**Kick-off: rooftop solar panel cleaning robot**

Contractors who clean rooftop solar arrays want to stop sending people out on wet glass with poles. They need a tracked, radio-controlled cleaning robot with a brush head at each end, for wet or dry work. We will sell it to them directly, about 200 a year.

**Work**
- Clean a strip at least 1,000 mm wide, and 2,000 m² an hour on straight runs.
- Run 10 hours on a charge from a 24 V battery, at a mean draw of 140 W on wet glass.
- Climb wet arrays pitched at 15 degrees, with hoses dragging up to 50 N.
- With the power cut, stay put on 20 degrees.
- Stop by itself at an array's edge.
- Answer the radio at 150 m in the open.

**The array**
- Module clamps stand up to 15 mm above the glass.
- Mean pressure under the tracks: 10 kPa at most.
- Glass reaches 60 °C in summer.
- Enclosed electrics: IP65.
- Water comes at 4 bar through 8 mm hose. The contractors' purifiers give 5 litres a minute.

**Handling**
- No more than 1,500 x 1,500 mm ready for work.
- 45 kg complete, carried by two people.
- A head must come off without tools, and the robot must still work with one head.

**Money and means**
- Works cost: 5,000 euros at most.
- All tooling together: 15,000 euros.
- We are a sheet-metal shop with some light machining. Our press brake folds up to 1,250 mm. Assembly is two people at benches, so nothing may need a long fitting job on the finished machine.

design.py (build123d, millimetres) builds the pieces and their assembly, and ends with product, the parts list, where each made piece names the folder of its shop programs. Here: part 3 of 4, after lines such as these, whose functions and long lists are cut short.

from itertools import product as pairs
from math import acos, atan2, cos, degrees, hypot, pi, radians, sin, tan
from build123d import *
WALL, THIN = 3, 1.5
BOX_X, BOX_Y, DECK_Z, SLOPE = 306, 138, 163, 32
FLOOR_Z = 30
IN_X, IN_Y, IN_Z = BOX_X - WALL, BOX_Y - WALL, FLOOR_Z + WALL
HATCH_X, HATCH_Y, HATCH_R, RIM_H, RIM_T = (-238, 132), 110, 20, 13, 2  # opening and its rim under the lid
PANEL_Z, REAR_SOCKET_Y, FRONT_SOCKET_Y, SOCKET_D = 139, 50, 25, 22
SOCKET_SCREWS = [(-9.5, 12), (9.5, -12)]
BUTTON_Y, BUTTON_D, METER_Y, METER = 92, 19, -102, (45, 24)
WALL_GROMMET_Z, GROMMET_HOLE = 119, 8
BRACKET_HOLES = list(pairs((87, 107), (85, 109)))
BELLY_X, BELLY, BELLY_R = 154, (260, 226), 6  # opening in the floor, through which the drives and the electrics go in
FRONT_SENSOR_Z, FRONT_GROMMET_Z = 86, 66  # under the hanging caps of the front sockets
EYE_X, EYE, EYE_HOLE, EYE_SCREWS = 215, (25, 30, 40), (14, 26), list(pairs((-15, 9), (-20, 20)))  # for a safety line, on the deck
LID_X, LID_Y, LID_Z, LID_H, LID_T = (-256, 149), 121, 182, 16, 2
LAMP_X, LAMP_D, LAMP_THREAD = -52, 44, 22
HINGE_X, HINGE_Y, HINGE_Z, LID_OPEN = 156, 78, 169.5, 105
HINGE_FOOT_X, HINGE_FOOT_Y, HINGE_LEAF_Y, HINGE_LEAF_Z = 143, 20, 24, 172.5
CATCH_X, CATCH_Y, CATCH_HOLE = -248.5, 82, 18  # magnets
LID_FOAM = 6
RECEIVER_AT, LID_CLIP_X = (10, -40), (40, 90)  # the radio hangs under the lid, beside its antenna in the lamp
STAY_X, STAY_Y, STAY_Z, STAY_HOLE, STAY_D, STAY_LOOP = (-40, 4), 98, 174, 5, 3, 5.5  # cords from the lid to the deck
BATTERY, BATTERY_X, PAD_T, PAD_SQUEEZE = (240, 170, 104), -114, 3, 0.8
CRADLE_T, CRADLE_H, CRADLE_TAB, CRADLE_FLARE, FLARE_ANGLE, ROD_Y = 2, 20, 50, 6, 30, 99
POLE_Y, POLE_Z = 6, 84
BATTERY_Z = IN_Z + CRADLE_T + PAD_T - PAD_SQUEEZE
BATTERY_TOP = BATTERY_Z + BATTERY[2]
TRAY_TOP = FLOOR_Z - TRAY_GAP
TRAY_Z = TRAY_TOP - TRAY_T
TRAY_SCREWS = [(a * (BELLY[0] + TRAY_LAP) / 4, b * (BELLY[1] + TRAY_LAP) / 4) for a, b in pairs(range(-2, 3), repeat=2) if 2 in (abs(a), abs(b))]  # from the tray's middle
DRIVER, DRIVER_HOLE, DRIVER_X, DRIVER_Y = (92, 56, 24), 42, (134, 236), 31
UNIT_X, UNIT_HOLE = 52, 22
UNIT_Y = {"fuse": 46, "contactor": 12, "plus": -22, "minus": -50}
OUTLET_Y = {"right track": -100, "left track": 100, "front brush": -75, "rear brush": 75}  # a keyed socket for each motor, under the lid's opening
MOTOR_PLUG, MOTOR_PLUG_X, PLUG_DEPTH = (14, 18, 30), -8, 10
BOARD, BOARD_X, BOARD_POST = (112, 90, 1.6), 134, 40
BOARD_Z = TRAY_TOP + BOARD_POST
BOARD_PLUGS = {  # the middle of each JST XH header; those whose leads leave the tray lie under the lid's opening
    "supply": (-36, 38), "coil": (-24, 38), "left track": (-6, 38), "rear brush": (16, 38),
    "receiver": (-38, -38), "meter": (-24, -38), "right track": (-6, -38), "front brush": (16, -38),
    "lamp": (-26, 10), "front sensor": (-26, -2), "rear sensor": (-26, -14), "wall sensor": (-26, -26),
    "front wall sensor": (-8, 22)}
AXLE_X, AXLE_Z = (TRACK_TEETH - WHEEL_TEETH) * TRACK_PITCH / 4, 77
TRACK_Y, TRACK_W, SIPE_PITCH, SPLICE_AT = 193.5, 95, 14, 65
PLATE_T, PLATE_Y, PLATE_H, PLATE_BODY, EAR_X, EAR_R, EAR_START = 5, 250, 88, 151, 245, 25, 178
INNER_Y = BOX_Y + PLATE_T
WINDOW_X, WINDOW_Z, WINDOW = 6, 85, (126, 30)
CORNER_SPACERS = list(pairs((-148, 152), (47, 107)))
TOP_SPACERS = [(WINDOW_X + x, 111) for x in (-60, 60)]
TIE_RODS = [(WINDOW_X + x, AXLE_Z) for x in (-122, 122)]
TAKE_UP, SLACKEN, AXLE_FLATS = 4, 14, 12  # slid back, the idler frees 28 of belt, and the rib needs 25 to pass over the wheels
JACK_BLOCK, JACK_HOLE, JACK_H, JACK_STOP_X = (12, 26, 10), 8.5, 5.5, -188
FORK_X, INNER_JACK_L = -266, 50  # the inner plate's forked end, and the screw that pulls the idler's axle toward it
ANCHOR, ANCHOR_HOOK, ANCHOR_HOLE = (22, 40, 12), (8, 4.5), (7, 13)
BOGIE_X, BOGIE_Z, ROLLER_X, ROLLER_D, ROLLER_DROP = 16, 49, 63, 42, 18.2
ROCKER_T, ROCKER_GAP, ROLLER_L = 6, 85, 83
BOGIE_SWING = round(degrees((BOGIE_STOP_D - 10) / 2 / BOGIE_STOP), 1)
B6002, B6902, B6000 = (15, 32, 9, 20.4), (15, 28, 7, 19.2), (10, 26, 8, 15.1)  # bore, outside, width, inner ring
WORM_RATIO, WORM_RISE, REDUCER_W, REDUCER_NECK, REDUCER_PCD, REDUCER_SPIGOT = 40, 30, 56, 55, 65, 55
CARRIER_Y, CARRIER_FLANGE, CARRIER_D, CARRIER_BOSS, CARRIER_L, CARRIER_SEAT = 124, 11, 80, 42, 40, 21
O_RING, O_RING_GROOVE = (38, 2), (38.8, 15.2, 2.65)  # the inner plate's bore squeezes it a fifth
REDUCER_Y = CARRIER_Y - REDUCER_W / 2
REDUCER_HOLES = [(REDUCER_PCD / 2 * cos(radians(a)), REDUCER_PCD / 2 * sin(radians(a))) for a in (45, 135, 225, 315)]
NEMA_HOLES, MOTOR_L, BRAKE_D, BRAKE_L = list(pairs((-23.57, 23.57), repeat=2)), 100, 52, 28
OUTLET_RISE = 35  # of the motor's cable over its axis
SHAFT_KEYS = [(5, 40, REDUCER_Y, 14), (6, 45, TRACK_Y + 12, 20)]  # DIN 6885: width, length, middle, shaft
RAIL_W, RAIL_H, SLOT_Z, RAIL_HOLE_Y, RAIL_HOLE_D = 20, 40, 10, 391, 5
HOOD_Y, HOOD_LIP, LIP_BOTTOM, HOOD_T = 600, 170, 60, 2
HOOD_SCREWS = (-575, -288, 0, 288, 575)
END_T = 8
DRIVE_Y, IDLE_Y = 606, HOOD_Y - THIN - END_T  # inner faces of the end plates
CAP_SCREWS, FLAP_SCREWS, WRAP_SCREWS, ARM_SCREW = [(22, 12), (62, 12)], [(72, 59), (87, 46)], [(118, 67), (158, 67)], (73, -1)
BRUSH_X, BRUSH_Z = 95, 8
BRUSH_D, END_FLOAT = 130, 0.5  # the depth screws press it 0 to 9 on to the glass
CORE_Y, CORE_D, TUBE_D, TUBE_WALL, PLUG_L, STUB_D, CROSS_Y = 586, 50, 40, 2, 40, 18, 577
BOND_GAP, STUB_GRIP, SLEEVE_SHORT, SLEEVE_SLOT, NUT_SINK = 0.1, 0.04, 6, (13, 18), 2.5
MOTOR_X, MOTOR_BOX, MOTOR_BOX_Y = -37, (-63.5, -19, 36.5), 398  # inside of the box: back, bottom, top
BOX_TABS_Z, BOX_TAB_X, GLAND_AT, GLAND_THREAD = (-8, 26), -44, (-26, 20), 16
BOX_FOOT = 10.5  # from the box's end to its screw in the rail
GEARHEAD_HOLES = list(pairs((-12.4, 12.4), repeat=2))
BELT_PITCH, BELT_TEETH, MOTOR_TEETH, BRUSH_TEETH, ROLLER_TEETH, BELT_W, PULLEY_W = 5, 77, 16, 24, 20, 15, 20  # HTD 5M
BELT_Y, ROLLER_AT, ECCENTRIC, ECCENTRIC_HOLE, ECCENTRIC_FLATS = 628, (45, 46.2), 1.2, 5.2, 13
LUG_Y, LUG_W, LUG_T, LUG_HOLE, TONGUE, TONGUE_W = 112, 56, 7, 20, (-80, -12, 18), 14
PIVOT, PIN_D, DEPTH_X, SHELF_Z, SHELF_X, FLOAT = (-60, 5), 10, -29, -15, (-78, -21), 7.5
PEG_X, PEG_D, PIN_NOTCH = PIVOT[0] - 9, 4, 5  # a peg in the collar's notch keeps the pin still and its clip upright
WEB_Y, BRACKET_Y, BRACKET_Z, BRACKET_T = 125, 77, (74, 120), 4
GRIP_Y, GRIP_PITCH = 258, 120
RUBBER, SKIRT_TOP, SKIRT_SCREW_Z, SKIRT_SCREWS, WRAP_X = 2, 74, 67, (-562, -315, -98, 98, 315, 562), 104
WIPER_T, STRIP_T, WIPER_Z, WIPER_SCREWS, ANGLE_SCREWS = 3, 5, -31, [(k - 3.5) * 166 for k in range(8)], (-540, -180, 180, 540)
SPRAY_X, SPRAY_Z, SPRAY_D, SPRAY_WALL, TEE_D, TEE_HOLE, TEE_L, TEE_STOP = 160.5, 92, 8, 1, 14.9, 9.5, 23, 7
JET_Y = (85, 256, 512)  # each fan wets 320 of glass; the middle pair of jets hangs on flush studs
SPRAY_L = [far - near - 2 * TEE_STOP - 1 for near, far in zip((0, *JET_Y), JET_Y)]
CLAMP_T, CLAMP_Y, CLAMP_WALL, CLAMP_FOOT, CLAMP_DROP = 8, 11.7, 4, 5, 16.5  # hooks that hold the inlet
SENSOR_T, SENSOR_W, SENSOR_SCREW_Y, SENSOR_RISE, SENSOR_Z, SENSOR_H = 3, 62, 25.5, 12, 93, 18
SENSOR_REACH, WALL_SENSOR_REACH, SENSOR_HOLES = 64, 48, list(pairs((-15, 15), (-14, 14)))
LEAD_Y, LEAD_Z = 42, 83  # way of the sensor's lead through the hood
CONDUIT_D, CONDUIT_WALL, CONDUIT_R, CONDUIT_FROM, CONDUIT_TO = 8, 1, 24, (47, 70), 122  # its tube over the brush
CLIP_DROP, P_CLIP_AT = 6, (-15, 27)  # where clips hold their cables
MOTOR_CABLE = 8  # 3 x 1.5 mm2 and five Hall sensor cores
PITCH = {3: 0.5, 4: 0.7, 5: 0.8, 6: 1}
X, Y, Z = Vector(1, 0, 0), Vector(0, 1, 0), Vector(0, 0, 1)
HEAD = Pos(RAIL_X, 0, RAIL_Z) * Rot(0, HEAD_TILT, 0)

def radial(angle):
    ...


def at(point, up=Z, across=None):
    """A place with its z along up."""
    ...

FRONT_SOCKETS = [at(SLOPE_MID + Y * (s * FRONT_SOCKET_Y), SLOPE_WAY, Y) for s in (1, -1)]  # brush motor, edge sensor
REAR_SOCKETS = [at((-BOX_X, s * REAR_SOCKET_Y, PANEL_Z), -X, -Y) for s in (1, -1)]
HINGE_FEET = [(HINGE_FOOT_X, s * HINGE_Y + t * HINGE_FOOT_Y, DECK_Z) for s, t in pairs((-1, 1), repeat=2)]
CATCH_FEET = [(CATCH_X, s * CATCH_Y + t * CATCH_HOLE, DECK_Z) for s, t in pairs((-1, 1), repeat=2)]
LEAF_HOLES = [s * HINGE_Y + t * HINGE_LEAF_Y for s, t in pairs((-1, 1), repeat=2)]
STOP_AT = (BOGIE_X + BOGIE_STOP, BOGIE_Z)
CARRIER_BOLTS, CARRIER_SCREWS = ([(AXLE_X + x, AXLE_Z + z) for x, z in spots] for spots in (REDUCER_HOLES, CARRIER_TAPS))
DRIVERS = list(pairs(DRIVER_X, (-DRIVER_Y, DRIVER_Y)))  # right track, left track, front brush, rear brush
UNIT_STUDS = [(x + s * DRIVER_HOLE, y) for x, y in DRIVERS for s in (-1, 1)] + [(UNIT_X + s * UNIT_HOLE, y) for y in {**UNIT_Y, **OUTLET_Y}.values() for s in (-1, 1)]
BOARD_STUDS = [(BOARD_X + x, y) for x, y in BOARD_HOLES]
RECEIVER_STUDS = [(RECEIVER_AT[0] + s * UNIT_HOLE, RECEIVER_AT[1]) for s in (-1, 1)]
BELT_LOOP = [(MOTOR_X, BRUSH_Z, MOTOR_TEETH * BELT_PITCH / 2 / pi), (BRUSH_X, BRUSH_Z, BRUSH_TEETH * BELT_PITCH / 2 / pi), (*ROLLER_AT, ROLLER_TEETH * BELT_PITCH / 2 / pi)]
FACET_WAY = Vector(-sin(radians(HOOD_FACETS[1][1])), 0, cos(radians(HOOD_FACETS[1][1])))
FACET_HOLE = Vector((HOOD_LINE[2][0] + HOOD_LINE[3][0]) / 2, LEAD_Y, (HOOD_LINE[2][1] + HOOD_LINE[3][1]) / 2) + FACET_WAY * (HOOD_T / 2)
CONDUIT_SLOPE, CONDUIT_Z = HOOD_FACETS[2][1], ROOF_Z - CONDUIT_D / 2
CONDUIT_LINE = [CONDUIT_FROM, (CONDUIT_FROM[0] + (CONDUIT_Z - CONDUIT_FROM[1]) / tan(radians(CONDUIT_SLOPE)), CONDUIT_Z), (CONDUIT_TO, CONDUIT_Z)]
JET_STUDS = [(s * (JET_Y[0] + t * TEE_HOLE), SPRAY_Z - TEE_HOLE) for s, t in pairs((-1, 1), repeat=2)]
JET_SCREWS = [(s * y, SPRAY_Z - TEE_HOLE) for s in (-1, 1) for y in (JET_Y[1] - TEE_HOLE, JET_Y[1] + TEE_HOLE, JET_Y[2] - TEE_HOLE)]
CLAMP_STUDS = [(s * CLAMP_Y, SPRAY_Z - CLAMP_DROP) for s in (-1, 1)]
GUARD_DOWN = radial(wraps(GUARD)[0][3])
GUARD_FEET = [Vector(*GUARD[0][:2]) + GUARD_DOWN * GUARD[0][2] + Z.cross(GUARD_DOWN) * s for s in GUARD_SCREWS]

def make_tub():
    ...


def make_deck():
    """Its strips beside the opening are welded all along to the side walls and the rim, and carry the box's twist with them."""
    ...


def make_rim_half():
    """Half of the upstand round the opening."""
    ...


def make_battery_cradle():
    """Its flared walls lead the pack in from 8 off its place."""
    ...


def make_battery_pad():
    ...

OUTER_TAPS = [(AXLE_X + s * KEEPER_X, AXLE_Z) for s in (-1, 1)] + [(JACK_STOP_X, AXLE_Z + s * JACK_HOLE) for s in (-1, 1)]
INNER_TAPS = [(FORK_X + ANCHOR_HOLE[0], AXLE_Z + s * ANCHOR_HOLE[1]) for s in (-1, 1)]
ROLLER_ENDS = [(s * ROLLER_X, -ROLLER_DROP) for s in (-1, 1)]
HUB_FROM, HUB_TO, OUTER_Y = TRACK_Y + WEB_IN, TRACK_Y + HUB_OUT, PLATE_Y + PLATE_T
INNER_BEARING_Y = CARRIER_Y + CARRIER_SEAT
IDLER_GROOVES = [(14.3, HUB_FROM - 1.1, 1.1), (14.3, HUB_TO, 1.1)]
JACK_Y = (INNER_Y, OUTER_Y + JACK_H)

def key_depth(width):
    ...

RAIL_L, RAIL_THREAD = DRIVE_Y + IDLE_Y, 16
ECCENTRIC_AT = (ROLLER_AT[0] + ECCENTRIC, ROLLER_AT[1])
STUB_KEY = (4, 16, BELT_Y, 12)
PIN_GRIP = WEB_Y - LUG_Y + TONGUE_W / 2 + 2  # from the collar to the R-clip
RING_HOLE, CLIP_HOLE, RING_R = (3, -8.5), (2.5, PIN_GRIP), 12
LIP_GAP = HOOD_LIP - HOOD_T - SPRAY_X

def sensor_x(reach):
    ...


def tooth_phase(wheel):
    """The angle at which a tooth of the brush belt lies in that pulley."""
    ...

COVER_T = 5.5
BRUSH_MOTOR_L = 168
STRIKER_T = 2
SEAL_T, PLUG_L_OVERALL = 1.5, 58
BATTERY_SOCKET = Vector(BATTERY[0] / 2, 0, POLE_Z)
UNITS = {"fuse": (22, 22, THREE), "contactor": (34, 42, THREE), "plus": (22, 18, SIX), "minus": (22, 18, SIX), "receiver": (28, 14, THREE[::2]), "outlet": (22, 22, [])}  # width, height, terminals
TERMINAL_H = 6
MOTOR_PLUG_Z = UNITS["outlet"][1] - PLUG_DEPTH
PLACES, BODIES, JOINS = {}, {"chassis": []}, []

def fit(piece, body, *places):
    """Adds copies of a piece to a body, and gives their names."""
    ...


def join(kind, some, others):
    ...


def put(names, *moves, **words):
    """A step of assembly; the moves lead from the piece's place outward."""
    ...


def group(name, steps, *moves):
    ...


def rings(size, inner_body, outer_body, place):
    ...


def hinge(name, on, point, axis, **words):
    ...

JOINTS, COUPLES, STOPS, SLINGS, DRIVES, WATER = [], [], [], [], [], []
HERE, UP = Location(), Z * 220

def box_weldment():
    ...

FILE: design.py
def track_unit(side, s):
    """Its steps, in two parts: both drive shafts go in before either gearmotor."""
    out, frame = Y * s, "chassis"
    axle, drive, rotor, idler, bogie = (f"{side} {name}" for name in ("tension", "track", "rotor", "idler", "bogie"))
    AWAY = out * 160

    def on(x, z, y, way=1):
        return at((x, s * y, z), out * way)

    def upright(y0, y1, x=0, z=0):
        return at((x, max(s * y0, s * y1), z), -Y)

    # Inner plate and spacers
    inner, ties = fit("Inner plate", frame, upright(BOX_Y, INNER_Y)), fit("Tie rod", frame, *[on(x, z, INNER_Y) for x, z in TIE_RODS])
    anchor = fit("Jack anchor", frame, on(FORK_X, AXLE_Z, INNER_Y))
    screws = fit("Cap screw M4x12", frame, *[on(x, z, INNER_Y + ANCHOR[2] - ANCHOR_HOOK[1]) for x, z in INNER_TAPS])
    stop = fit("Sealing cap screw M6x16", frame, on(*STOP_AT, INNER_Y))
    join("press", ties, inner)
    first = group(f"{side} inner plate", [put(inner), put(ties, AWAY), put(anchor, AWAY), put(screws, AWAY)], AWAY)
    first += [put(stop, AWAY), put(fit("Spacer", frame, *[on(x, z, INNER_Y) for x, z in CORNER_SPACERS + TOP_SPACERS]), AWAY)]

    # Bogie
    pivot = fit("Bogie axle", frame, on(BOGIE_X, BOGIE_Z, INNER_Y))
    rockers = fit("Rocker", bogie, *[at((BOGIE_X, s * (TRACK_Y + t * ROCKER_GAP / 2), BOGIE_Z), out * t, X * (-s * t)) for t in (-1, 1)])
    build = [put(rockers[:1]), put(pivot, AWAY)]
    spots = [(BOGIE_X + x, BOGIE_Z + z) for x, z in ROLLER_ENDS]
    for end, (x, z) in zip(("rear", "front"), spots):
        name = f"{side} {end} roller"
        roller, pin = fit("Roller", name, on(x, z, TRACK_Y)), fit("Roller axle", bogie, on(x, z, TRACK_Y - ROCKER_GAP / 2))
        seated = [put(roller), put(pin, AWAY)]
        for t in (-1, 1):
            a, b = rings(6000, bogie, name, on(x, z, TRACK_Y + t * ROLLER_L / 2, -t))
            join("press", b, roller)  # the inner rings slide on the axle as the roller grows with heat
            seated.append(put(a + b, out * (30 * t)))
        build += group(name, seated, AWAY)
        JOINTS.append(hinge(name, bogie, (x, s * TRACK_Y, z), Y))
    build += [put(rockers[1:], out * 40)]
    build += [put(fit("Sunk screw M5x16", bogie, *[on(x, z, TRACK_Y + t * (ROCKER_GAP / 2 + ROCKER_T), t) for x, z in spots]), out * (30 * t)) for t in (-1, 1)]
    first += group(bogie, build, AWAY)
    JOINTS.insert(0, hinge(bogie, frame, (BOGIE_X, s * TRACK_Y, BOGIE_Z), Y, range=[-BOGIE_SWING, BOGIE_SWING], holds_by="load"))
    STOPS.extend({"joint": bogie, "at": a, "between": rockers[:1] + stop} for a in (-BOGIE_SWING, BOGIE_SWING))

    # Carrier and shaft are pressed together on the bench, over a tube that backs the inner ring; they and the gearmotor go in from below
    carrier = fit("Bearing carrier", frame, on(AXLE_X, AXLE_Z, CARRIER_Y))
    o_ring = fit("O-ring", frame, on(AXLE_X, AXLE_Z, CARRIER_Y + O_RING_GROOVE[1] + O_RING_GROOVE[2] / 2))
    seal = fit("Lip seal", frame, on(AXLE_X, AXLE_Z, CARRIER_Y + CARRIER_L - 7.5))
    a, b = rings(6002, drive, frame, on(AXLE_X, AXLE_Z, INNER_BEARING_Y))
    shaft_copy = fit("Drive shaft", drive, on(AXLE_X, AXLE_Z, 0))
    keys = [fit(f"Key {w}x{length}", drive, at((AXLE_X + d / 2 - key_depth(w), s * y, AXLE_Z), X)) for w, length, y, d in SHAFT_KEYS]
    join("press", b + seal, carrier)
    join("press", a, shaft_copy)
    build = [put(carrier), put(a + b, out * 40), put(seal, out * 30), put(o_ring, out * 50), put(shaft_copy, out * 220), put(keys[0], X * 10)]
    first += group(f"{side} carrier", build, -out * 122, -X * 82, -out * 39, -UP)
    first += [put(fit("Sealing cap screw M6x16", frame, *[on(x, z, INNER_Y) for x, z in CARRIER_SCREWS]), AWAY)]
    middle, flange = at((AXLE_X, s * REDUCER_Y, AXLE_Z), -Y), Vector(AXLE_X - REDUCER_NECK, s * REDUCER_Y, AXLE_Z + WORM_RISE)
    case, wheel, worm = fit("Reducer case", frame, middle), fit("Reducer wheel", drive, middle), fit("Reducer worm", rotor, at(flange, X))
    motor, spindle = fit("Travel motor", frame, at(flange, X)), fit("Travel rotor", rotor, at(flange, X))
    brake = fit("Travel brake", frame, at(flange - X * MOTOR_L, X))
    screws = fit("Cap screw M4x12", frame, *[at(flange + Vector(-5, y, z), -X) for y, z in NEMA_HOLES])
    free_end = on(AXLE_X, AXLE_Z, REDUCER_Y - REDUCER_W / 2, -1)
    cover = [put(fit("Reducer cover", frame, free_end), -out * 20), put(fit("Sunk screw M6x16", frame, *[free_end * Pos(x, y, COVER_T) for x, y in REDUCER_HOLES[::2]]), -out * 30)]
    order = group(f"{side} gearmotor", [put(case + wheel + worm), put(motor + spindle + brake, -X * 40), put(screws, -X * 150), *cover], -out * 63, -UP)
    order += [put(fit("Sealing cap screw M6x30", frame, *[on(x, z, INNER_Y) for x, z in CARRIER_BOLTS]), AWAY)]
    drive_wheel = fit("Drive wheel", drive, on(AXLE_X, AXLE_Z, TRACK_Y))
    order += [put(keys[1], X * 10, AWAY), put(drive_wheel, AWAY), put(fit("Wheel sleeve", drive, on(AXLE_X, AXLE_Z, 0)), out * 60)]
    JOINTS.extend([hinge(drive, frame, (AXLE_X, s * TRACK_Y, AXLE_Z), Y), hinge(rotor, frame, flange, X)])
    COUPLES.append({"follows": rotor, "drive": drive, "ratio": WORM_RATIO, "between": worm + wheel, "unit": True})
    DRIVES.append({"joint": drive, "by": motor + spindle, "rated": 10, "peak": 20, "speed": 525, "brake": True})  # 0.41 N m x 40 x 62%, at 3500 rpm; the brake holds 0.3 N m x 40

    # Idler and track
    idler_wheel, idler_axle = fit("Idler wheel", idler, on(-AXLE_X, AXLE_Z, TRACK_Y)), fit("Idler axle", axle, on(-AXLE_X, AXLE_Z, 0))
    seated = [put(idler_wheel), put(idler_axle, AWAY)]
    for t, y, (_, clip_y, _) in zip((-1, 1), (HUB_FROM, HUB_TO), IDLER_GROOVES):
        a, b = rings(6002, axle, idler, on(-AXLE_X, AXLE_Z, y, -t))
        join("press", b, idler_wheel)
        seated += [put(a + b, out * (70 * t)), put(fit("Circlip 15", axle, on(-AXLE_X, AXLE_Z, clip_y + 0.05)), out * (70 * t))]
    loop = at((0, s * TRACK_Y, AXLE_Z), -Y)
    belt, tread = fit("Track belt", frame, loop), fit("Track tread", frame, loop)
    inner_jack = fit("Inner jack screw", f"{side} inner jack", at((FORK_X - ANCHOR_HOOK[0], s * JACK_Y[0], AXLE_Z), -X, Z))
    order += group(idler, seated, AWAY) + [put(inner_jack, -X * 80), put(belt + tread, in_place="wound")]  # endless: it is slipped on from the side with the idler slid back
    COUPLES.append({"follows": idler, "drive": drive, "between": idler_wheel + drive_wheel, "belt": belt[0]})

    # Outer plate and tensioner
    outer = fit("Outer plate", frame, upright(PLATE_Y, OUTER_Y))
    a, b = rings(6902, drive, frame, on(AXLE_X, AXLE_Z, OUTER_Y, -1))
    join("press", a, shaft_copy)
    screws = fit("Button screw M6x20", frame, *[on(x, z, OUTER_Y) for x, z in CORNER_SPACERS + [(BOGIE_X, BOGIE_Z)]])
    grip = fit("Body grip", frame, at((WINDOW_X, s * OUTER_Y, TOP_SPACERS[0][1]), out, Z))
    screws += fit("Cap screw M6x25", frame, *[on(x, z, OUTER_Y + LUG_T) for x, z in TOP_SPACERS])
    order += [put(a + b, out * 30), put(outer, out * 40), put(grip, out * 60), put(screws, out * 60), put(fit("Washer M4", frame, *[on(x, z, OUTER_Y) for x, z in OUTER_TAPS[:2]]), out * 30)]
    order += [put(fit("Button screw M4x6", frame, *[on(x, z, OUTER_Y + 0.8) for x, z in OUTER_TAPS[:2]]), out * 30)]
    jack_stop, tip = fit("Jack stop", frame, on(JACK_STOP_X, AXLE_Z, OUTER_Y)), JACK_STOP_X - JACK_BLOCK[0] / 2
    order += [put(jack_stop, out * 30), put(fit("Button screw M4x14", frame, *[on(x, z, OUTER_Y + JACK_BLOCK[2]) for x, z in OUTER_TAPS[2:]]), out * 30)]
    jack = fit("Hex screw M5x60", f"{side} outer jack", at((tip - 60, s * JACK_Y[1], AXLE_Z), -X, Z))
    lock = fit("Thin nut M5", f"{side} outer jack", at((-AXLE_X - B6002[0] / 2, s * JACK_Y[1], AXLE_Z), -X, Z))
    order += group(f"{side} outer jack", [put(jack), put(lock, X * 70)], -X * 130)
    backed_off = 360 * SLACKEN / PITCH[5]
    JOINTS.append({"name": axle, "type": "slide", "on": frame, "moves": axle, "at": [-AXLE_X, s * TRACK_Y, AXLE_Z], "axis": list(X), "range": [-TAKE_UP, SLACKEN],
                   "after": {f"{side} inner jack": backed_off, f"{side} outer jack": backed_off}, "holds_by": jack + jack_stop})
    # To tension the track, both screws go up to 4 further in: the inner one by a 4 mm key from the rear, through the gap between wall and belt.
    for name, y, run in zip(("inner", "outer"), JACK_Y, (20, 52)):
        JOINTS.append({**hinge(f"{side} {name} jack", axle, (-AXLE_X, s * y, AXLE_Z), -X, range=[0, 360 * run / PITCH[5]]), "type": "screw", "pitch": PITCH[5], "comes_out": True})
    JOINTS.append(hinge(idler, axle, (-AXLE_X, s * TRACK_Y, AXLE_Z), Y))
    STOPS.extend({"joint": axle, "at": x, "between": idler_axle + outer} for x in (-TAKE_UP, SLACKEN))
    return first, order


def sensor_mount(piece, body, place, reach, flipped=False):
    """A bracket with its sensor, screwed on at place; flipped, its flange hangs down."""
    plate = SENSOR_RISE if flipped else SENSOR_T - SENSOR_RISE
    up, out = Plane(place).z_dir, Plane(place).x_dir
    bracket = fit(piece, body, place * Rot(180 * flipped, 0, 0))
    sensor = fit("Edge sensor", body, place * at((sensor_x(reach), 0, plate - SENSOR_T), -Z))
    screws = fit("Button screw M3x10", body, *[place * Pos(sensor_x(reach) + x, y, plate) for x, y in SENSOR_HOLES])
    fixings = fit("Button screw M4x8", body, *[place * at((SENSOR_T, s * SENSOR_SCREW_Y, 0), X) for s in (-1, 1)])
    return [*group(bracket[0], [put(bracket), put(sensor, -up * 30), put(screws, up * 30)], out * 80), put(fixings, out * 80)]


def panels():
    order = []
    for end, places in (("Front", FRONT_SOCKETS), ("Rear", REAR_SOCKETS)):
        out = Plane(places[0]).z_dir * 60
        order += [put(fit(f"{end} dust cap", "chassis", *places), out), put(fit("Panel socket", "chassis", *places), out)]
        order += [put(fit("Button screw M3x8", "chassis", *[place * Pos(x, y, SEAL_T + 3) for place in places for x, y in SOCKET_SCREWS]), out)]
    meter, grommet = fit("Charge meter", "chassis", at((-BOX_X, METER_Y, PANEL_Z), -X)), fit("Wall grommet", "chassis", at((-BOX_X, 0, WALL_GROMMET_Z), -X))
    join("snap", meter, ["Deck-1"])
    order += [put(meter + grommet + fit("Power button", "chassis", at((-BOX_X, BUTTON_Y, PANEL_Z), -X)), -X * 60)]
    order += [put(fit("Button nut", "chassis", at((-IN_X, BUTTON_Y, PANEL_Z), X)), X * 100, UP)]
    order += sensor_mount("Wall sensor bracket", "chassis", Pos(-BOX_X, 0, PANEL_Z) * Rot(0, 0, 180), WALL_SENSOR_REACH)
    order += [put(fit("Wall grommet", "chassis", at((BOX_X, 0, FRONT_GROMMET_Z), X)), X * 60)]
    order += sensor_mount("Wall sensor bracket", "chassis", Pos(BOX_X, 0, FRONT_SENSOR_Z), WALL_SENSOR_REACH)
    order += [put(fit("Line eye", "chassis", Pos(EYE_X, 0, DECK_Z)), Z * 60)]
    order += [put(fit("Button screw M6x12", "chassis", *[Pos(EYE_X + x, y, DECK_Z + BRACKET_T) for x, y in EYE_SCREWS]), Z * 60)]
    for e in (1, -1):
        turn = Rot(0, 0, 90 - 90 * e)
        for s, hand in ((1, "Left"), (-1, "Right")):
            bracket, peg = fit(f"{hand} bracket", "chassis", turn), fit("Dowel 4x8", "chassis", turn * HEAD * at((PEG_X, s * (WEB_Y - BRACKET_T), PIVOT[1]), Y * s))
            join("press", peg, bracket)
            order += group(bracket[0], [put(bracket), put(peg, Y * (20 * s * e))], X * (60 * e))
        order += [put(fit("Button screw M6x12", "chassis", *[at((e * (BOX_X + BRACKET_T), s * y, z), X * e) for s in (-1, 1) for y, z in BRACKET_HOLES]), X * (100 * e))]
    return order


UNIT_NAMES = {"fuse": "Fuse block", "contactor": "Contactor", "plus": "Fused bus block", "minus": "Bus block"}


def electrics():
    """The tray is fitted out and wired on the bench and screwed on from below; the motors are then plugged in from above."""
    tray, gasket = fit("Tray", "chassis", Pos(0, 0, TRAY_Z)), fit("Tray gasket", "chassis", Pos(BELLY_X, 0, TRAY_TOP))
    studs = fit("Stud M3x10", "chassis", *[Pos(x, y, TRAY_Z) for x, y in UNIT_STUDS + BOARD_STUDS])
    units = fit("Motor driver", "chassis", *[Pos(x, y, TRAY_TOP) * Rot(0, 0, 180 * (y < 0)) for x, y in DRIVERS])  # bedded on heat-conducting paste
    for kind, y in UNIT_Y.items():
        units += fit(UNIT_NAMES[kind], "chassis", Pos(UNIT_X, y, TRAY_TOP))
    sockets = fit("Motor socket", "chassis", *[Pos(UNIT_X, y, TRAY_TOP) for y in OUTLET_Y.values()])
    plugs = fit("Motor plug", "chassis", *[Pos(UNIT_X + MOTOR_PLUG_X, y, TRAY_TOP + MOTOR_PLUG_Z) for y in OUTLET_Y.values()])
    join("press", studs, tray)
    join("glue", gasket, tray)
    join("press", plugs, sockets)  # pushed in by hand and latched
    build = [put(tray), put(studs, -Z * 20), put(gasket, Z * 30), put(units + sockets, Z * 80), put(fit("Nut M3", "chassis", *[Pos(x, y, TRAY_TOP + 3) for x, y in UNIT_STUDS]), Z * 80),
             put(fit("Pillar M3x40", "chassis", *[Pos(x, y, TRAY_TOP) for x, y in BOARD_STUDS]), Z * 60), put(fit("Control board", "chassis", Pos(BOARD_X, 0, BOARD_Z)), Z * 30),
             put(fit("Button screw M3x8", "chassis", *[Pos(x, y, BOARD_Z + BOARD[2]) for x, y in BOARD_STUDS]), Z * 30)]
    screws = fit("Sealing screw M4x8", "chassis", *[at((BELLY_X + x, y, TRAY_Z), -Z) for x, y in TRAY_SCREWS])
    return [*group("electrics", build, -Z * 80), put(screws, -Z * 20), put(plugs, UP)]

def battery_and_lid():
    pad, pack = fit("Battery pad", "chassis", Pos(BATTERY_X, 0, IN_Z + CRADLE_T)), fit("Battery", "chassis", Pos(BATTERY_X, 0, BATTERY_Z))
    plug = fit("Battery plug", "chassis", *[Pos(BATTERY_X, 0, BATTERY_Z) * at(BATTERY_SOCKET + Vector(-10, s * POLE_Y), X) for s in (-1, 1)])
    join("glue", pad, ["Battery cradle-1"])
    join("press", plug, pack)  # pushed in by hand and held by their contact springs
    spots = [(BATTERY_X, s * ROD_Y) for s in (-1, 1)]
    order = [put(pad, UP), put(fit("Battery rod", "chassis", *[Pos(x, y, FLOOR_Z + 128) for x, y in spots]), UP), put(pack, UP), put(plug, X * 20, UP)]
    order += [put(fit("Battery bar", "chassis", Pos(BATTERY_X, 0, BATTERY_TOP)), UP), put(fit("Knurled nut M5", "chassis", *[Pos(x, y, BATTERY_TOP + CRADLE_T) for x, y in spots]), UP)]
    pins = [Pos(HINGE_X, s * HINGE_Y, HINGE_Z) for s in (-1, 1)]
    feet, leaves = fit("Hinge foot", "chassis", *pins), fit("Hinge leaf", "lid", *pins)
    order += [put([a, b], Z * 40) for a, b in zip(feet, leaves)] + [put(fit("Magnet catch", "chassis", *[Pos(CATCH_X, s * CATCH_Y, DECK_Z) for s in (-1, 1)]), Z * 40)]
    order += [put(fit("Button screw M3x5", "chassis", *[Pos(x, y, z + 1.5) for x, y, z in HINGE_FEET], *[Pos(x, y, z + 2) for x, y, z in CATCH_FEET]), Z * 40)]
    under = LID_Z - LID_T
    edge = LID_X[0] + LID_T * (2 - 3**0.5)  # where the bend comes down to the tab's underside
    lid, tab, gasket = fit("Lid", "lid", HERE), fit("Lid tab", "lid", Pos(edge, 0, under)), fit("Lid gasket", "lid", Pos(sum(HATCH_X) / 2, 0, under - LID_FOAM))
    nuts = fit("Clinch nut M3", "lid", *[at((LID_X[1] - LID_T, y, HINGE_LEAF_Z), -X) for y in LEAF_HOLES])
    strikers = fit("Striker", "lid", *[Pos(CATCH_X, s * CATCH_Y, under - STRIKER_T) for s in (-1, 1)])
    lamp = fit("Lamp base", "lid", Pos(LAMP_X, 0, LID_Z)) + fit("Lamp dome", "lid", Pos(LAMP_X, 0, LID_Z))
    lugs = fit("Stay lug", "lid", *[at((STAY_X[0], s * STAY_Y + LID_T / 2, under), -Y) for s in (-1, 1)])
    clips = fit("Cable clip", "lid", *[Pos(x, 0, under) for x in LID_CLIP_X], Pos(LID_CLIP_X[1], RECEIVER_AT[1], under))
    studs = fit("Stud M3x8", "lid", *[at((x, y, LID_Z), -Z) for x, y in RECEIVER_STUDS])
    join("weld", tab + lugs, lid)  # TIG
    join("press", nuts + studs, lid)
    join("glue", gasket + strikers + clips, lid)
    build = [put(lid), put(nuts, -X * 10, -Z * 30), put(studs, Z * 20), put(tab, -X * 30), put(lugs, -Z * 30), put(gasket + strikers + clips, -Z * 30),
             put(lamp, Z * 40), put(fit("Lamp nut", "lid", at((LAMP_X, 0, under), -Z)), -Z * 40), put(fit("Receiver", "lid", at((*RECEIVER_AT, under), -Z)), -Z * 40),
             put(fit("Nut M3", "lid", *[at((x, y, under - 3), -Z) for x, y in RECEIVER_STUDS]), -Z * 40)]
    order += group("lid", build, Z * 60) + [put(fit("Button screw M3x6", "lid", *[at((LID_X[1] + 2, y, HINGE_LEAF_Z), X) for y in LEAF_HOLES]), X * 30, Z * 80)]
    stays = fit("Lid stay", "chassis", *[Pos(0, s * STAY_Y) for s in (-1, 1)])
    join("tie", stays, ["Deck-1"])
    join("tie", stays, lugs)
    order += [put(stays, in_place="tied")]
    SLINGS.extend([stay, "chassis", "lid"] for stay in stays)
    JOINTS.append(hinge("lid", "chassis", (HINGE_X, 0, HINGE_Z), Y, range=[0, LID_OPEN], holds_by=feet[:1] + leaves[:1]))  # the hinges hold 2.4 N m, its weight is 1.5; two magnets press it on its gasket
    STOPS.append({"joint": "lid", "at": 0, "between": [strikers[0], "Magnet catch-1"]})
    return order


HEADS = {"front": HEAD, "rear": Rot(0, 0, 180) * HEAD}


def brush_head(end):
    head, brush, motor, roller = (f"{end} {name}" for name in ("head", "brush", "brush motor", "belt roller"))
    H, rear = HEADS[end], end == "rear"
    out, side, up = Plane(H).x_dir, Plane(H).y_dir, Plane(H).z_dir

    def on(piece, *places, body=head):
        return fit(piece, body, *[H * place for place in places])

    def drive_end(x, z, y, turn=0):
        return at((x, -y, z), -Y) * Rot(0, 0, turn)

    def idle_end(x, z, y):
        return at((x, y, z), Y)

    def point(x, y, z):
        return (H * Pos(x, y, z)).position

    def on_sheet(places, way, clipped=None):
        """Screws that hold a sheet to the rail, each on a washer; the one at clipped holds the motor's cable too."""
        under = on("Washer M5", *[place for place in places if place is not clipped]) + (on("P-clip", clipped) if clipped else [])
        return [put(under, way), put(on("Button screw M5x8", *[place * Pos(0, 0, 1) for place in places]), way)]

    # Rail, with its nuts slid in from the idle end
    rail, face = on("Rail", drive_end(0, 0, -IDLE_Y)), -RAIL_W / 2
    lug_spots = [(s * LUG_Y + y, z) for s in (-1, 1) for y, z in pairs((-LUG_HOLE, LUG_HOLE), (-SLOT_Z, SLOT_Z))]
    grip_spots = [(s * GRIP_Y + t * GRIP_PITCH / 2, SLOT_Z) for s, t in pairs((-1, 1), repeat=2)]
    box_foot = (BOX_FOOT - MOTOR_BOX_Y, -SLOT_Z)
    nuts = on("T-nut M5", *[at((face, y, z), -X, Z) for y, z in lug_spots + grip_spots + [box_foot]], *[Pos(0, y, RAIL_H / 2) for y in HOOD_SCREWS], *[at((0, y, -RAIL_H / 2), -Z) for y in ANGLE_SCREWS])
    lugs = on("Lug", *[Pos(0, s * LUG_Y) for s in (-1, 1)])
    bushes = on("Pivot bush", *[at((PIVOT[0], s * (LUG_Y + TONGUE_W / 2), PIVOT[1]), Y * s) for s in (-1, 1)])
    join("press", bushes, lugs)
    order = [put(rail), put(nuts, side * RAIL_L), put(on("Grip", *[at((face, s * GRIP_Y, SLOT_Z), -X, Z) for s in (-1, 1)]), -out * 40)]
    for s, lug, liner in zip((-1, 1), lugs, bushes):
        order += group(lug, [put([lug]), put([liner], side * (30 * s))], -out * 40)
    order += [put(on("Cap screw M5x12", *[at((face - LUG_T, y, z), -X) for y, z in lug_spots + grip_spots]), -out * 80)]
    locks = on("Thin nut M6", *[Pos(DEPTH_X, s * LUG_Y, TONGUE[2]) for s in (-1, 1)])
    depth_screws = on("Hex screw M6x40", *[Pos(DEPTH_X, s * LUG_Y, SHELF_Z + 40) for s in (-1, 1)])
    order += [put(locks, up * 30), put(depth_screws, up * 60)]

    # Squeegee
    order += [put(on("Squeegee angle", HERE), -up * 30), *on_sheet([at((0, y, -RAIL_H / 2 - THIN), -Z) for y in ANGLE_SCREWS], -up * 40)]
    order += [put(on("Squeegee", HERE), out * 60), put(on("Squeegee strip", HERE), out * 40), put(on("Button screw M4x10", *[at((face, y, WIPER_Z), -X) for y in WIPER_SCREWS]), -out * 60)]

    # Roller between its end plates
    axis = drive_end(BRUSH_X, BRUSH_Z, 0, tooth_phase(1))
    flip, spoke = axis * Rot(180, 0, 0), Plane(H * axis).x_dir
    drive_stub, idle_stub = on("Drive stub", axis, body=brush), on("Idle stub", flip, body=brush)
    plugs = on("Tube plug", *[place * Pos(0, 0, CORE_Y - PLUG_L) for place in (axis, flip)], body=brush)
    core = on("Brush tube", axis, body=brush)
    join("press", drive_stub + idle_stub, plugs)
    join("glue", plugs, core)
    build = [put(core), put(on("Bristle sleeve", axis, body=brush), side * (2 * CORE_Y + 10))]
    for s, plug, stub_copy in zip((-1, 1), plugs, drive_stub + idle_stub):
        build += group(plug, [put([plug]), put([stub_copy], side * (60 * s))], side * (60 * s))
    bolts = on("Cap screw M5x55", axis * at((CORE_D / 2, 0, CROSS_Y), X), body=brush) + on("Cap screw M5x50", axis * at((TUBE_D / 2, 0, -CROSS_Y), X), body=brush)
    build += [put(bolts, spoke * 110), put(on("Lock nut M5", *[axis * at((-d / 2, 0, s * CROSS_Y), -X) for d, s in ((CORE_D - 2 * NUT_SINK, 1), (TUBE_D, -1))], body=brush), -spoke * 50)]
    for stub_copy, place, way in ((drive_stub, drive_end(BRUSH_X, BRUSH_Z, DRIVE_Y), -side), (idle_stub, idle_end(BRUSH_X, BRUSH_Z, IDLE_Y - END_FLOAT), side)):
        a, b = rings(6902, brush, head, H * place)
        join("press", a, stub_copy)
        build += [put(a + b, way * 50)]
    arm, plate = on("Idle arm", drive_end(0, 0, -IDLE_Y - END_T)), on("Drive plate", drive_end(0, 0, DRIVE_Y))
    order += [put(arm, side * 30), put(on("Button screw M5x20", *[idle_end(0, s * SLOT_Z, IDLE_Y + END_T) for s in (-1, 1)]), side * 40), *group(brush, build, -side * 15, out * 200)]

    # Hood with its spray line
    hood, ends = on("Hood", HERE), on("Hood end", drive_end(0, 0, HOOD_Y - THIN), drive_end(0, 0, -HOOD_Y))
    inner_face, lip = HOOD_Y - THIN, HOOD_LIP - HOOD_T
    lip_nuts = on("Clinch nut M4", *[at((lip, y, SKIRT_SCREW_Z), -X) for y in SKIRT_SCREWS], *[at((lip, s * SENSOR_SCREW_Y, SENSOR_Z), -X) for s in (-1, 1)])
    idle_holes = WRAP_SCREWS + ([] if rear else FLAP_SCREWS[1:])
    end_nuts = [on("Clinch nut M4", *[at((x, s * inner_face, z), Y * -s) for x, z in holes]) for s, holes in ((-1, CAP_SCREWS + FLAP_SCREWS + WRAP_SCREWS), (1, idle_holes))]
    studs = on("Stud M3x20", *[at((HOOD_LIP, y, z), -X) for y, z in JET_STUDS]) + on("Stud M3x12", *[at((HOOD_LIP, y, z), -X) for y, z in CLAMP_STUDS])
    conduit = on("Conduit", Pos(0, LEAD_Y))
    join("weld", ends + conduit, hood)  # TIG; the ends from outside
    join("press", lip_nuts + studs, hood)
    cover = [put(hood), put(lip_nuts, -out * 15, -up * 100), put(studs, out * 30), put(conduit, -up * 120)]
    for s, cap, pressed in zip((-1, 1), ends, end_nuts):
        join("press", pressed, [cap])
        cover += group(cap, [put([cap]), put(pressed, side * (-15 * s))], side * (20 * s))
    inlet_at = Pos(SPRAY_X, 0, SPRAY_Z) * Rot(0, 180 if rear else 90, 0)
    inlet = on("Inlet tee", inlet_at)
    line, jets = [put(inlet + on("Release ring", inlet_at * Pos(0, 0, -TEE_L - 2)))], []
    for s in (-1, 1):
        before = inlet
        for y, length, pipe, kind in zip(JET_Y, SPRAY_L, ("Inlet tube", "Middle tube", "Spray tube"), ("Spray tee", "Spray tee", "Spray elbow")):
            place = Pos(SPRAY_X, s * y, SPRAY_Z) * Rot(0, 0, 90 - 90 * s)
            tube, fitting, nozzle = on(pipe, at((SPRAY_X, s * (y - TEE_STOP - 0.5 - length), SPRAY_Z), Y * s)), on(kind, place), on("Nozzle", place)
            join("press", before + fitting, tube)  # pushed in by hand: a collet grips and an O-ring seals
            join("press", fitting, nozzle)
            line += [put(tube, side * (30 * s)), put(fitting, side * (30 * s)), put(nozzle, -up * 30)]
            before, jets = fitting, jets + [(H * place * Pos(0, 0, -TEE_L - 11)).position]
    WATER.append(((H * inlet_at * Pos(0, 0, 3 - TEE_L)).position, jets))
    cover += group(f"{end} spray line", line, -out * 18.5, -up * 120)
    cover += [put(on("Button screw M3x25", *[at((HOOD_LIP, y, z), X) for y, z in JET_SCREWS]), out * 40)]
    cover += [put(on("Inlet clamp", *[at((SPRAY_X, y + CLAMP_T / 2, SPRAY_Z), -Y) for y, _ in CLAMP_STUDS]), -out * 16, -up * 120)]
    eye = lip - 2 * LIP_GAP
    nuts = on("Nut M3", *[at((eye, y, z), -X, Z) for y, z in JET_STUDS], *[at((lip - CLAMP_FOOT, y, z), -X, Y) for y, z in CLAMP_STUDS])
    cover += [put(nuts + on("Lock nut M3", *[at((eye, y, z), -X, Z) for y, z in JET_SCREWS]), -out * 20, -up * 100)]
    facet = at(FACET_HOLE, FACET_WAY, Y)
    cover += [put(on("Hood grommet", at((HOOD_LIP, LEAD_Y, LEAD_Z), X)), out * 20), put(on("Hood grommet", facet), Plane(H * facet).z_dir * 30)]
    spots = [Pos(0, y, RAIL_H / 2 + HOOD_T) for y in HOOD_SCREWS]
    order += group(f"{end} hood", cover, up * 140) + on_sheet(spots, up * 120, spots[1])

    # Flaps and skirt
    turn, flat = Rot(0, 0, 180 * rear), HOOD_Y + RUBBER
    if rear:
        order += [put(fit("Side flap", head, turn), side * 40), put(fit("Guard flap", head, turn), -side * 60), put(on("Rear skirt", HERE), out * 100)]
        order += [put(on("Button screw M4x10", *[idle_end(x, z, flat) for x, z in CAP_SCREWS + [ARM_SCREW]]) + on("Button screw M4x8", *[idle_end(x, z, flat + RUBBER) for x, z in WRAP_SCREWS]), side * 40)]
    else:
        order += [put(fit("Front flap", head, turn), side * 40), put(on("Front skirt", HERE), out * 100)]
        order += [put(on("Button screw M4x8", *[idle_end(x, z, HOOD_Y) for x, z in CAP_SCREWS]) + on("Button screw M4x6", *[idle_end(x, z, flat) for x, z in idle_holes]), side * 40)]
    order += [put(on("Button screw M4x6", *[drive_end(x, z, flat) for x, z in WRAP_SCREWS], *[drive_end(x, z, flat if rear else HOOD_Y) for x, z in FLAP_SCREWS]), -side * 70)]
    order += [put(on("Button screw M4x6", *[at((HOOD_LIP + RUBBER, y, SKIRT_SCREW_Z), X) for y in SKIRT_SCREWS]), out * 30)]
    order += sensor_mount("Hood sensor bracket", head, H * Pos(HOOD_LIP, 0, SENSOR_Z), SENSOR_REACH, flipped=not rear)

    # Drive plate and gearmotor
    outside = DRIVE_Y + END_T
    gearmotor = on("Brush gearmotor", drive_end(MOTOR_X, BRUSH_Z, DRIVE_Y)) + on("Brush output", drive_end(MOTOR_X, BRUSH_Z, DRIVE_Y, tooth_phase(0)), body=motor)
    order += [put(plate, -side * 60), put(on("Sunk screw M5x20", *[drive_end(0, s * SLOT_Z, outside) for s in (-1, 1)]), -side * 60), put(gearmotor, side * 40, -out * 80)]
    order += [put(on("Sunk screw M4x16", *[drive_end(MOTOR_X + x, BRUSH_Z + z, outside) for x, z in GEARHEAD_HOLES]), -side * 60)]
    order += [put(on("Hood spacer", drive_end(*spot, HOOD_Y)), -up * 80) for spot in CAP_SCREWS]
    order += [put(on("Button screw M4x20", *[drive_end(x, z, outside) for x, z in CAP_SCREWS]), -side * 60)]

    # Belt drive, guard and motor box
    order += [put(on("Key 4x16", axis * at((STUB_KEY[3] / 2 - key_depth(4), 0, BELT_Y), X, Z), body=brush), spoke * 5, -side * 40)]
    pulleys = []
    for k, (teeth, body, bore) in enumerate(((MOTOR_TEETH, motor, 10), (BRUSH_TEETH, brush, 12))):
        place = drive_end(*BELT_LOOP[k][:2], BELT_Y, tooth_phase(k))
        pulleys += on(f"Pulley {teeth}T", place, body=body)
        order += group(pulleys[-1], [put(pulleys[-1:]), put(on("Set screw M4x4", place * at((-bore / 2 - 4, 0, 0), -X), body=body), -Plane(H * place).x_dir * 25)], -side * 50)
    sleeve, seat = on("Eccentric", drive_end(*ROLLER_AT, outside)), drive_end(*ROLLER_AT, BELT_Y - 8.5)
    race = on("Belt roller race", seat) + on("Belt roller", seat * Rot(0, 0, tooth_phase(2)), body=roller)
    join("press", race[:1], sleeve)
    belt = on("Brush belt", drive_end(0, 0, BELT_Y))
    order += [put(belt, in_place="wound")]  # endless: it is slipped over the flanges while the roller is out
    order += group(roller, [put(sleeve), put(race, -side * 30)], -side * 50) + [put(on("Washer M5", drive_end(*ECCENTRIC_AT, BELT_Y + 8.5)), -side * 50)]
    order += [put(on("Button screw M5x30", drive_end(*ECCENTRIC_AT, BELT_Y + 9.5)), -side * 50)]
    under = Vector(GUARD_DOWN.X, 0, GUARD_DOWN.Y)
    screws = on("Button screw M3x8", *[at((p.X, -DRIVE_Y - END_T / 2, p.Y), under, Y) for p in GUARD_FEET])
    order += [put(on("Belt guard", drive_end(0, 0, DRIVE_Y)), -side * 60), put(screws, Plane(H * at((0, 0, 0), under, Y)).z_dir * 40)]
    box, box_end = on("Motor box", HERE), on("Motor box end", drive_end(0, 0, MOTOR_BOX_Y))
    join("weld", box_end, box)  # TIG
    build = [put(box), put(box_end, side * 20), put(on("Cable gland", idle_end(*GLAND_AT, -MOTOR_BOX_Y)), side * 30), put(on("Gland nut", drive_end(*GLAND_AT, MOTOR_BOX_Y + THIN)), -side * 230)]
    back, _, top = MOTOR_BOX
    order += group(f"{end} motor box", build, -out * 100) + [put(on("Button screw M3x8", Pos(BOX_TAB_X, -DRIVE_Y - END_T / 2, top + THIN)), up * 80)]
    order += [put(on("Button screw M3x8", *[at((back - THIN, -DRIVE_Y - END_T / 2, z), -X) for z in BOX_TABS_Z]), -out * 30)]
    order += on_sheet([at((face - THIN, *box_foot), -X)], -out * 80)

    # On to the body
    order = group(head, order, out * 100)
    for s in (-1, 1):
        pin = fit("Head pin", "chassis", H * at((PIVOT[0], s * WEB_Y, PIVOT[1]), Y * -s))
        ring = fit("Pull ring", "chassis", H * at((PIVOT[0], s * (WEB_Y - RING_HOLE[1]), PIVOT[1] + 0.3 - RING_R), Y))
        clip = fit("R-clip", "chassis", H * at((PIVOT[0], s * (WEB_Y - PIN_GRIP), PIVOT[1]), Y, -Z))
        join("linked", ring, pin)
        join("clamp", clip, pin)
        order += [put(pin, side * (36 * s), Z * 160), put(ring, in_place="opened"), put(clip, up * 30, Z * 160)]
    for place in REAR_SOCKETS if rear else FRONT_SOCKETS:
        shell = fit("Plug shell", "chassis", place)
        join("press", shell, [f"Panel socket-{len(PLACES['Plug shell'])}"])  # pushed in by hand and latched
        order += [put(shell + fit("Plug nut", "chassis", place) + fit("Plug latch", "chassis", place), Plane(place).z_dir * 20, Z * 100)]
    bracket = f"Left bracket-{1 + rear}"
    JOINTS.append(hinge(head, "chassis", point(PIVOT[0], 0, PIVOT[1]), -side, range=[0, FLOAT], holds_by="load"))  # with the depth screws backed off, the lugs' feet hold it at 0
    STOPS.extend([{"joint": head, "at": 0, "between": [depth_screws[1], bracket]}, {"joint": head, "at": FLOAT, "between": [lugs[1], bracket]}])
    JOINTS.extend(hinge(name, head, point(x, -BELT_Y, z), side) for name, (x, z, _) in zip((motor, brush, roller), BELT_LOOP))
    COUPLES.append({"follows": motor, "drive": brush, "between": pulleys, "belt": belt[0]})
    COUPLES.append({"follows": roller, "drive": brush, "between": [race[1], pulleys[1]], "belt": belt[0]})
    DRIVES.append({"joint": brush, "by": gearmotor, "rated": 4.4, "peak": 9, "speed": 1714})  # 0.48 N m x 7 x 24/16 x 88%, at 3000 rpm
    return order


ORDER = box_weldment() + [step for right, left in zip(track_unit("right", -1), track_unit("left", 1)) for step in right + left]
ORDER += panels() + electrics() + battery_and_lid() + brush_head("front") + brush_head("rear")


# ================================================================ Cables
def cable(d, colour, *corners, loose=0):
    """Runs between corners, each a point on the chassis or (body, point). Bends are 3.2 diameters; the first loose ones are as wide as they can be."""
    corners = [(c[0], Vector(c[1])) if isinstance(c, tuple) and len(c) == 2 else ("chassis", Vector(c)) for c in corners]
    ways = [(b - a).normalized() for (_, a), (_, b) in zip(corners, corners[1:])]
    marks = [(*corners[0], ways[0])]
    for k, ((body, p), a, b) in enumerate(zip(corners[1:], ways, ways[1:])):
        room = min((p - corners[n][1]).length for n in (k, k + 2)) / 2
        reach = max(3.2 * d * tan(radians(a.get_angle(b)) / 2), room if k < loose else 0)
        marks += [(body, p - a * reach, a), (body, p + b * reach, b)] if reach > 1 else [(body, p, (a + b).normalized())]
    marks.append((*corners[-1], ways[-1]))
    marks = [mark for mark, following in zip(marks, marks[1:]) if (mark[1] - following[1]).length > 1] + marks[-1:]
    return {"d": d, "finish": colour + " rubber", "through": [[body, list(p), list(way)] for body, p, way in marks]}


def rise(terminal, z):
    return [terminal, Vector(terminal.X, terminal.Y, z)]


def hop(d, colour, start, z, end, *via):
    """From one upright terminal to another, at the height z."""
    return cable(d, colour, *rise(start, z), *[(x, y, z) for x, y in via], *rise(end, z)[::-1])


def stud(kind, k):
    _, height, terminals = UNITS[kind]
    return Vector(UNIT_X, UNIT_Y[kind], TRAY_TOP + height + TERMINAL_H) + Vector(*terminals[k])


def header(name):
    return Vector(BOARD_X, 0, BOARD_Z + BOARD[2]) + Vector(*BOARD_PLUGS[name])


def strip(name, x, y=21, z=16):
    """A terminal of a driver."""
    centre, side = dict(zip(OUTLET_Y, DRIVERS))[name]
    return Vector(centre + x, side * (1 + y / DRIVER_Y), TRAY_TOP + z)


def outlet(name, x=MOTOR_PLUG_X, y=0, z=MOTOR_PLUG_Z + MOTOR_PLUG[2]):
    """The top of a motor's plug, or another point of its socket; y is outward."""
    return Vector(UNIT_X + x, OUTLET_Y[name] * (1 + y / abs(OUTLET_Y[name])), TRAY_TOP + z)


def on_lid(*points):
    return [("lid", p) for p in points]


def along(place, *depths):
    return [(place * Pos(0, 0, z)).position for z in depths]


def on_head(end, *points):
    return [(f"{end} head", (HEADS[end] * Pos(*p)).position) for p in points]


def to_gearmotor(end):
    """Along the rail, through the clip and the gland, and into the motor's cap."""
    x, z = GLAND_AT
    return on_head(end, *[(P_CLIP_AT[0], HOOD_SCREWS[1] + y, P_CLIP_AT[1]) for y in (30, 6, -6, -32)], (x, -360, z), (x, -MOTOR_BOX_Y - 14, z), (x - 3, -MOTOR_BOX_Y - 30, z - 4), (x - 3, BRUSH_MOTOR_L - DRIVE_Y, z - 4))


def to_sensor(end, z):
    """Through the hood, along the conduit and out through the lip."""
    x, mouth = HOOD_LIP + sensor_x(SENSOR_REACH), Vector(*CONDUIT_FROM) - radial(radians(CONDUIT_SLOPE)) * 12
    return on_head(end, FACET_HOLE + FACET_WAY * 19, (mouth.X, LEAD_Y, mouth.Y), (CONDUIT_LINE[1][0], LEAD_Y, CONDUIT_Z), (CONDUIT_TO + 6, LEAD_Y, CONDUIT_Z), (148, LEAD_Y, LEAD_Z),
                   (HOOD_LIP + 12, LEAD_Y, LEAD_Z), (x, LEAD_Y + 2, z), (x, 18, z))


def to_lid(name, y, *points):
    """From a header through a loose loop, which pays out as the lid opens, and into a clip at y."""
    loop = [(68, y + 22, 122), (68, y + 8, 152)]
    return cable(3, "grey", *rise(header(name), 122), *loop, *on_lid((116, y + 4, 153), (116, y, UNDER_CLIP), *points))


def to_track(name, s):
    """A travel motor's cable and its brake's lead to their plug, and the loom from the socket to the driver."""
    y, z = s * REDUCER_Y, AXLE_Z + WORM_RISE
    coil = outlet(name, y=6.5)
    return [cable(MOTOR_CABLE, "black", (MOTOR_TAIL + 2, y, z + OUTLET_RISE), (36, y, z + OUTLET_RISE), *rise(outlet(name), 82)[::-1]),
            cable(3, "black", (MOTOR_TAIL - BRAKE_L, coil.Y, 92), (42, coil.Y, 92), coil),
            cable(MOTOR_CABLE, "black", outlet(name, 17.5, z=16), outlet(name, 38, z=16), (122, s * 75, 70), *rise(strip(name, 20), 70)[::-1])]


PACK = Vector(BATTERY_X + 20, 0, BATTERY_Z) + BATTERY_SOCKET
BUTTON_BACK, METER_BACK, SOCKET_BACK, PLUG_GRIP = Vector(32 - BOX_X, BUTTON_Y, PANEL_Z), Vector(21 - BOX_X, METER_Y, PANEL_Z), -20, 46
MOTOR_TAIL, WALL_SENSOR = AXLE_X - REDUCER_NECK - MOTOR_L, Vector(-BOX_X - sensor_x(WALL_SENSOR_REACH) + 20, 0, WALL_GROMMET_Z)
FRONT_WALL_SENSOR = Vector(BOX_X + sensor_x(WALL_SENSOR_REACH) - 20, 0, FRONT_GROMMET_Z)
LANE, UNDER_CLIP, UNDER_LID = 118, LID_Z - LID_T - CLIP_DROP, 150
AERIAL, RADIO = (Vector(*RECEIVER_AT, LID_Z - LID_T - UNITS["receiver"][1] - TERMINAL_H) + X * x for x, _ in UNITS["receiver"][2])
LAMP_LEAD, LAMP_COAX = (Vector(LAMP_X, y, LID_Z - 18) for y in (4, -4))

# Rail            Source                                   Carries
# 25.2 V pack     58 Ah, BMS                               40 A fuse, contactor, plus and minus bus blocks; 6 mm2
# 24 V drives     plus block, a 15 A fuse for each         four drivers, 7.5 A rated and 15 A for 5 s each; 2.5 mm2, and 1.5 mm2 to the motors
# 24 V brakes     the track drivers' brake outputs         two brake coils, 0.3 A each
# 24 V control    3 A fuse, stop and power button          board; from it the contactor's coil, the lamp and the charge meter, 0.3 A
# 5 V             converter on the board, 1 A              controller, receiver and, behind a fuse of their own, four edge sensors, 0.2 A
# Each motor has its own driver, a keyed plug on the tray, and one 8 mm cable for its three phases and Hall sensors; the brush motors' go through socket and plug in the wall too.
# Each driver takes speed, direction and enable from the board. Each edge sensor has a board input; the hoods' go through socket and plug.
# The receiver's 50 ohm coax goes to the antenna in the lamp's dome, outside the metal box; only its three-core lead crosses the hinge.
# A track driver frees its brake only while it has power and is enabled. The button feeds the contactor's coil, so it cuts all four drives and the brakes close.
CABLES = [
    cable(5, "red", PACK + Y * POLE_Y, PACK + Vector(18, POLE_Y), stud("fuse", 0) + Z * 16, stud("fuse", 0)),
    cable(5, "black", PACK - Y * POLE_Y, PACK + Vector(18, -POLE_Y), *rise(stud("minus", 1), PACK.Z)[::-1]),
    hop(5, "red", stud("fuse", 2), 94, stud("contactor", 2)),
    hop(5, "red", stud("contactor", 0), 94, stud("plus", 0)),
    hop(3, "red", stud("plus", 2), 92, strip("right track", -14)),
    hop(3, "red", stud("plus", 3), 96, strip("left track", -14)),
    hop(3, "red", stud("plus", 4), 92, strip("front brush", -14)),
    hop(3, "red", stud("plus", 5), 92, strip("rear brush", -14)),
    hop(3, "black", stud("minus", 2), 96, strip("right track", -2)),
    hop(3, "black", stud("minus", 3), 100, strip("left track", -2)),
    hop(3, "black", stud("minus", 4), 104, strip("front brush", -2)),
    hop(3, "black", stud("minus", 5), 88, strip("rear brush", -2)),
    hop(2, "black", stud("minus", 0), 104, header("supply") - X * 1.25),
    hop(3, "grey", header("coil"), 112, stud("contactor", 1)),
    *[hop(3, "grey", header(name), 84, strip(name, -28)) for name in OUTLET_Y],
    *to_track("right track", -1),
    *to_track("left track", 1),
    *[cable(MOTOR_CABLE, "black", outlet(name, 17.5, z=16), outlet(name, 113, z=16), strip(name, -50, z=8), strip(name, -34, z=8)) for name in ("front brush", "rear brush")],
    cable(MOTOR_CABLE, "black", *rise(outlet("front brush"), 80), (44, -55, 113), (160, -55, 113), *along(FRONT_SOCKETS[0], -48, SOCKET_BACK)),
    cable(MOTOR_CABLE, "black", *rise(outlet("rear brush"), 152), (14, LANE + 7, 152), (-258, LANE + 7, 152), *along(REAR_SOCKETS[0], -48, SOCKET_BACK)),
    cable(2, "red", *rise(stud("fuse", 1), 124), (10, LANE, 124), (-262, LANE, 124), BUTTON_BACK + Vector(12, 0, -6), BUTTON_BACK - Z * 6),
    cable(2, "red", BUTTON_BACK - Z * 2, BUTTON_BACK + Vector(16, 0, -2), (-250, LANE - 4, 136), (10, LANE - 4, 136), *rise(header("supply") + X * 1.25, 136)[::-1]),
    *[cable(1.6, colour, *rise(header("meter") + X * (1.25 * s), 137 + s), (10, 4 - LANE, 137 + s), (-250, 4 - LANE, 137 + s), METER_BACK + Vector(14, 0, 2 * s), METER_BACK + Z * (2 * s)) for colour, s in (("red", 1), ("black", -1))],
    cable(4.5, "grey", *rise(header("front sensor"), 103), *along(FRONT_SOCKETS[1], -62, SOCKET_BACK)),
    cable(4.5, "grey", *rise(header("rear sensor"), 138), (128, -LANE - 8, 154), (-268, -LANE - 8, 154), *along(REAR_SOCKETS[1], -38, SOCKET_BACK)),
    cable(4.5, "grey", *rise(header("wall sensor"), 148), (60, -60, 148), (0, -LANE - 6, 125), (-258, -LANE - 6, 125), (-258, 0, WALL_SENSOR.Z), WALL_SENSOR),
    cable(4.5, "grey", *rise(header("front wall sensor"), 100), (282, 0, 100), (282, 0, FRONT_WALL_SENSOR.Z), FRONT_WALL_SENSOR),
    to_lid("lamp", 0, (20, 0, UNDER_CLIP), (-20, LAMP_LEAD.Y, UNDER_LID), *rise(LAMP_LEAD, UNDER_LID)[::-1]),
    to_lid("receiver", RADIO.Y, (72, RADIO.Y, UNDER_CLIP), (48, RADIO.Y, UNDER_LID), *rise(RADIO, UNDER_LID)[::-1]),
    cable(2.5, "brown", *on_lid(*rise(AERIAL, UNDER_LID), *rise(LAMP_COAX, UNDER_LID)[::-1])),
    cable(MOTOR_CABLE, "black", *along(FRONT_SOCKETS[0], PLUG_GRIP, 86), (360, -44, 192), *on_head("front", (-16, -56, 30)), *to_gearmotor("front"), loose=2),
    cable(MOTOR_CABLE, "black", *along(REAR_SOCKETS[0], PLUG_GRIP, 86), *on_head("rear", (P_CLIP_AT[0], -100, P_CLIP_AT[1])), *to_gearmotor("rear")),
    cable(4.5, "black", *along(FRONT_SOCKETS[1], PLUG_GRIP, 102), (402, -35, 221), (422, -37, 186), (412, -39, 140), ("front head", (396, -12, 110)), *to_sensor("front", 92), loose=4),
    cable(4.5, "black", *along(REAR_SOCKETS[1], PLUG_GRIP, 78), (-390, -30, 102), ("rear head", (-412, -4, 124)), *to_sensor("rear", 73)),
]


# ================================================================ The product
SHEET, BAR, STAINLESS, SHAFTING, ACETAL, EPDM, POM_FITTING = "aluminium 5052-H32", "aluminium 6061-T6", "stainless steel 304", "stainless steel 303", "acetal (POM)", "rubber EPDM", "PBT-GF30"
BLACK, YELLOW, WHITE, SILVER, BRIGHT = "#1b1c1e paint", "#f5a916 paint", "#e4e6e4 plastic", "aluminium", "stainless steel"
TRACK = "endless track belt HTD 1392-8M-95, steel cord, guide rib, 35 Shore A siped tread"
REDUCER = "worm gearbox size 030, 40:1, hollow output 14, NEMA 23 input"
TRAVEL_MOTOR = "brushless motor NEMA 23, 24 V 150 W, 3500 rpm, with Hall sensors and a spring-applied brake of 0.3 N m"
BRUSH_MOTOR = "sealed brushless gear motor 48 mm, 24 V 150 W, 3000 rpm, 7:1, with Hall sensors"
BELT_ROLLER, HINGE = "idler pulley HTD 5M, 20 teeth, 17 wide, on sealed stainless ball bearings, bore 10", "constant-torque hinge 62 mm, 1.2 N m"
PLUG, LAMP = "coded latching cable plug IP67, 3 poles 20 A and 6 signal poles, for cable 4 to 8 mm", "dome LED status lamp IP65, 24 V 1 W, with gasket, 2.4 GHz antenna and coax socket"
STANDARDS = {"Button screw": "ISO7380", "Cap screw": "ISO4762", "Hex screw": "ISO4017", "Sunk screw": "ISO10642", "Set screw": "ISO4026", "Clinch nut": "CLINCH", "Standoff": "STANDOFF", "Stud": "STUD", "Nut": "ISO4032", "Dowel": "ISO2338"}


def copies(name, piece):
    return [place * piece for place in PLACES[name]]


def made(name, material, finish, **words):
    return {name: {"folder": name.lower().replace(" ", "_"), "material": material, "finish": finish, **words}}


def bought(name, material, finish, grams, threads=(), **words):
    return {"bought": name, "material": material, "finish": finish, "grams": grams, **({"threads": threads} if threads else {}), **words}


def standard(name, finish=BRIGHT, material=STAINLESS):
    return {"bought": name, "material": material, "finish": finish}


def sealing(norm, m, length, grams):
    return bought(f"sealing screw to {norm} M{m}x{length}, O-ring under its head", STAINLESS, BRIGHT, grams, [stem(m, PITCH[m], length)])


def hole(d, start, way, depth, pitch=None):
    return {"male": False, "d": d, "pitch": pitch or PITCH[d], "from": list(Vector(start)), "to": list(Vector(start) + way * depth)}


def stem(d, pitch, length):
    return {**hole(d, (0, 0, 0), -Z, length, pitch), "male": True}


if __name__ == "__main__":
    assembly = Compound(children=[
        *copies("Tub", make_tub()),  # Tub
        *copies("Deck", make_deck()),  # Deck
        *copies("Rim half", make_rim_half()),  # Rim half
        *copies("Battery cradle", make_battery_cradle()),  # Battery cradle
        *copies("Battery pad", make_battery_pad()),  # Battery pad
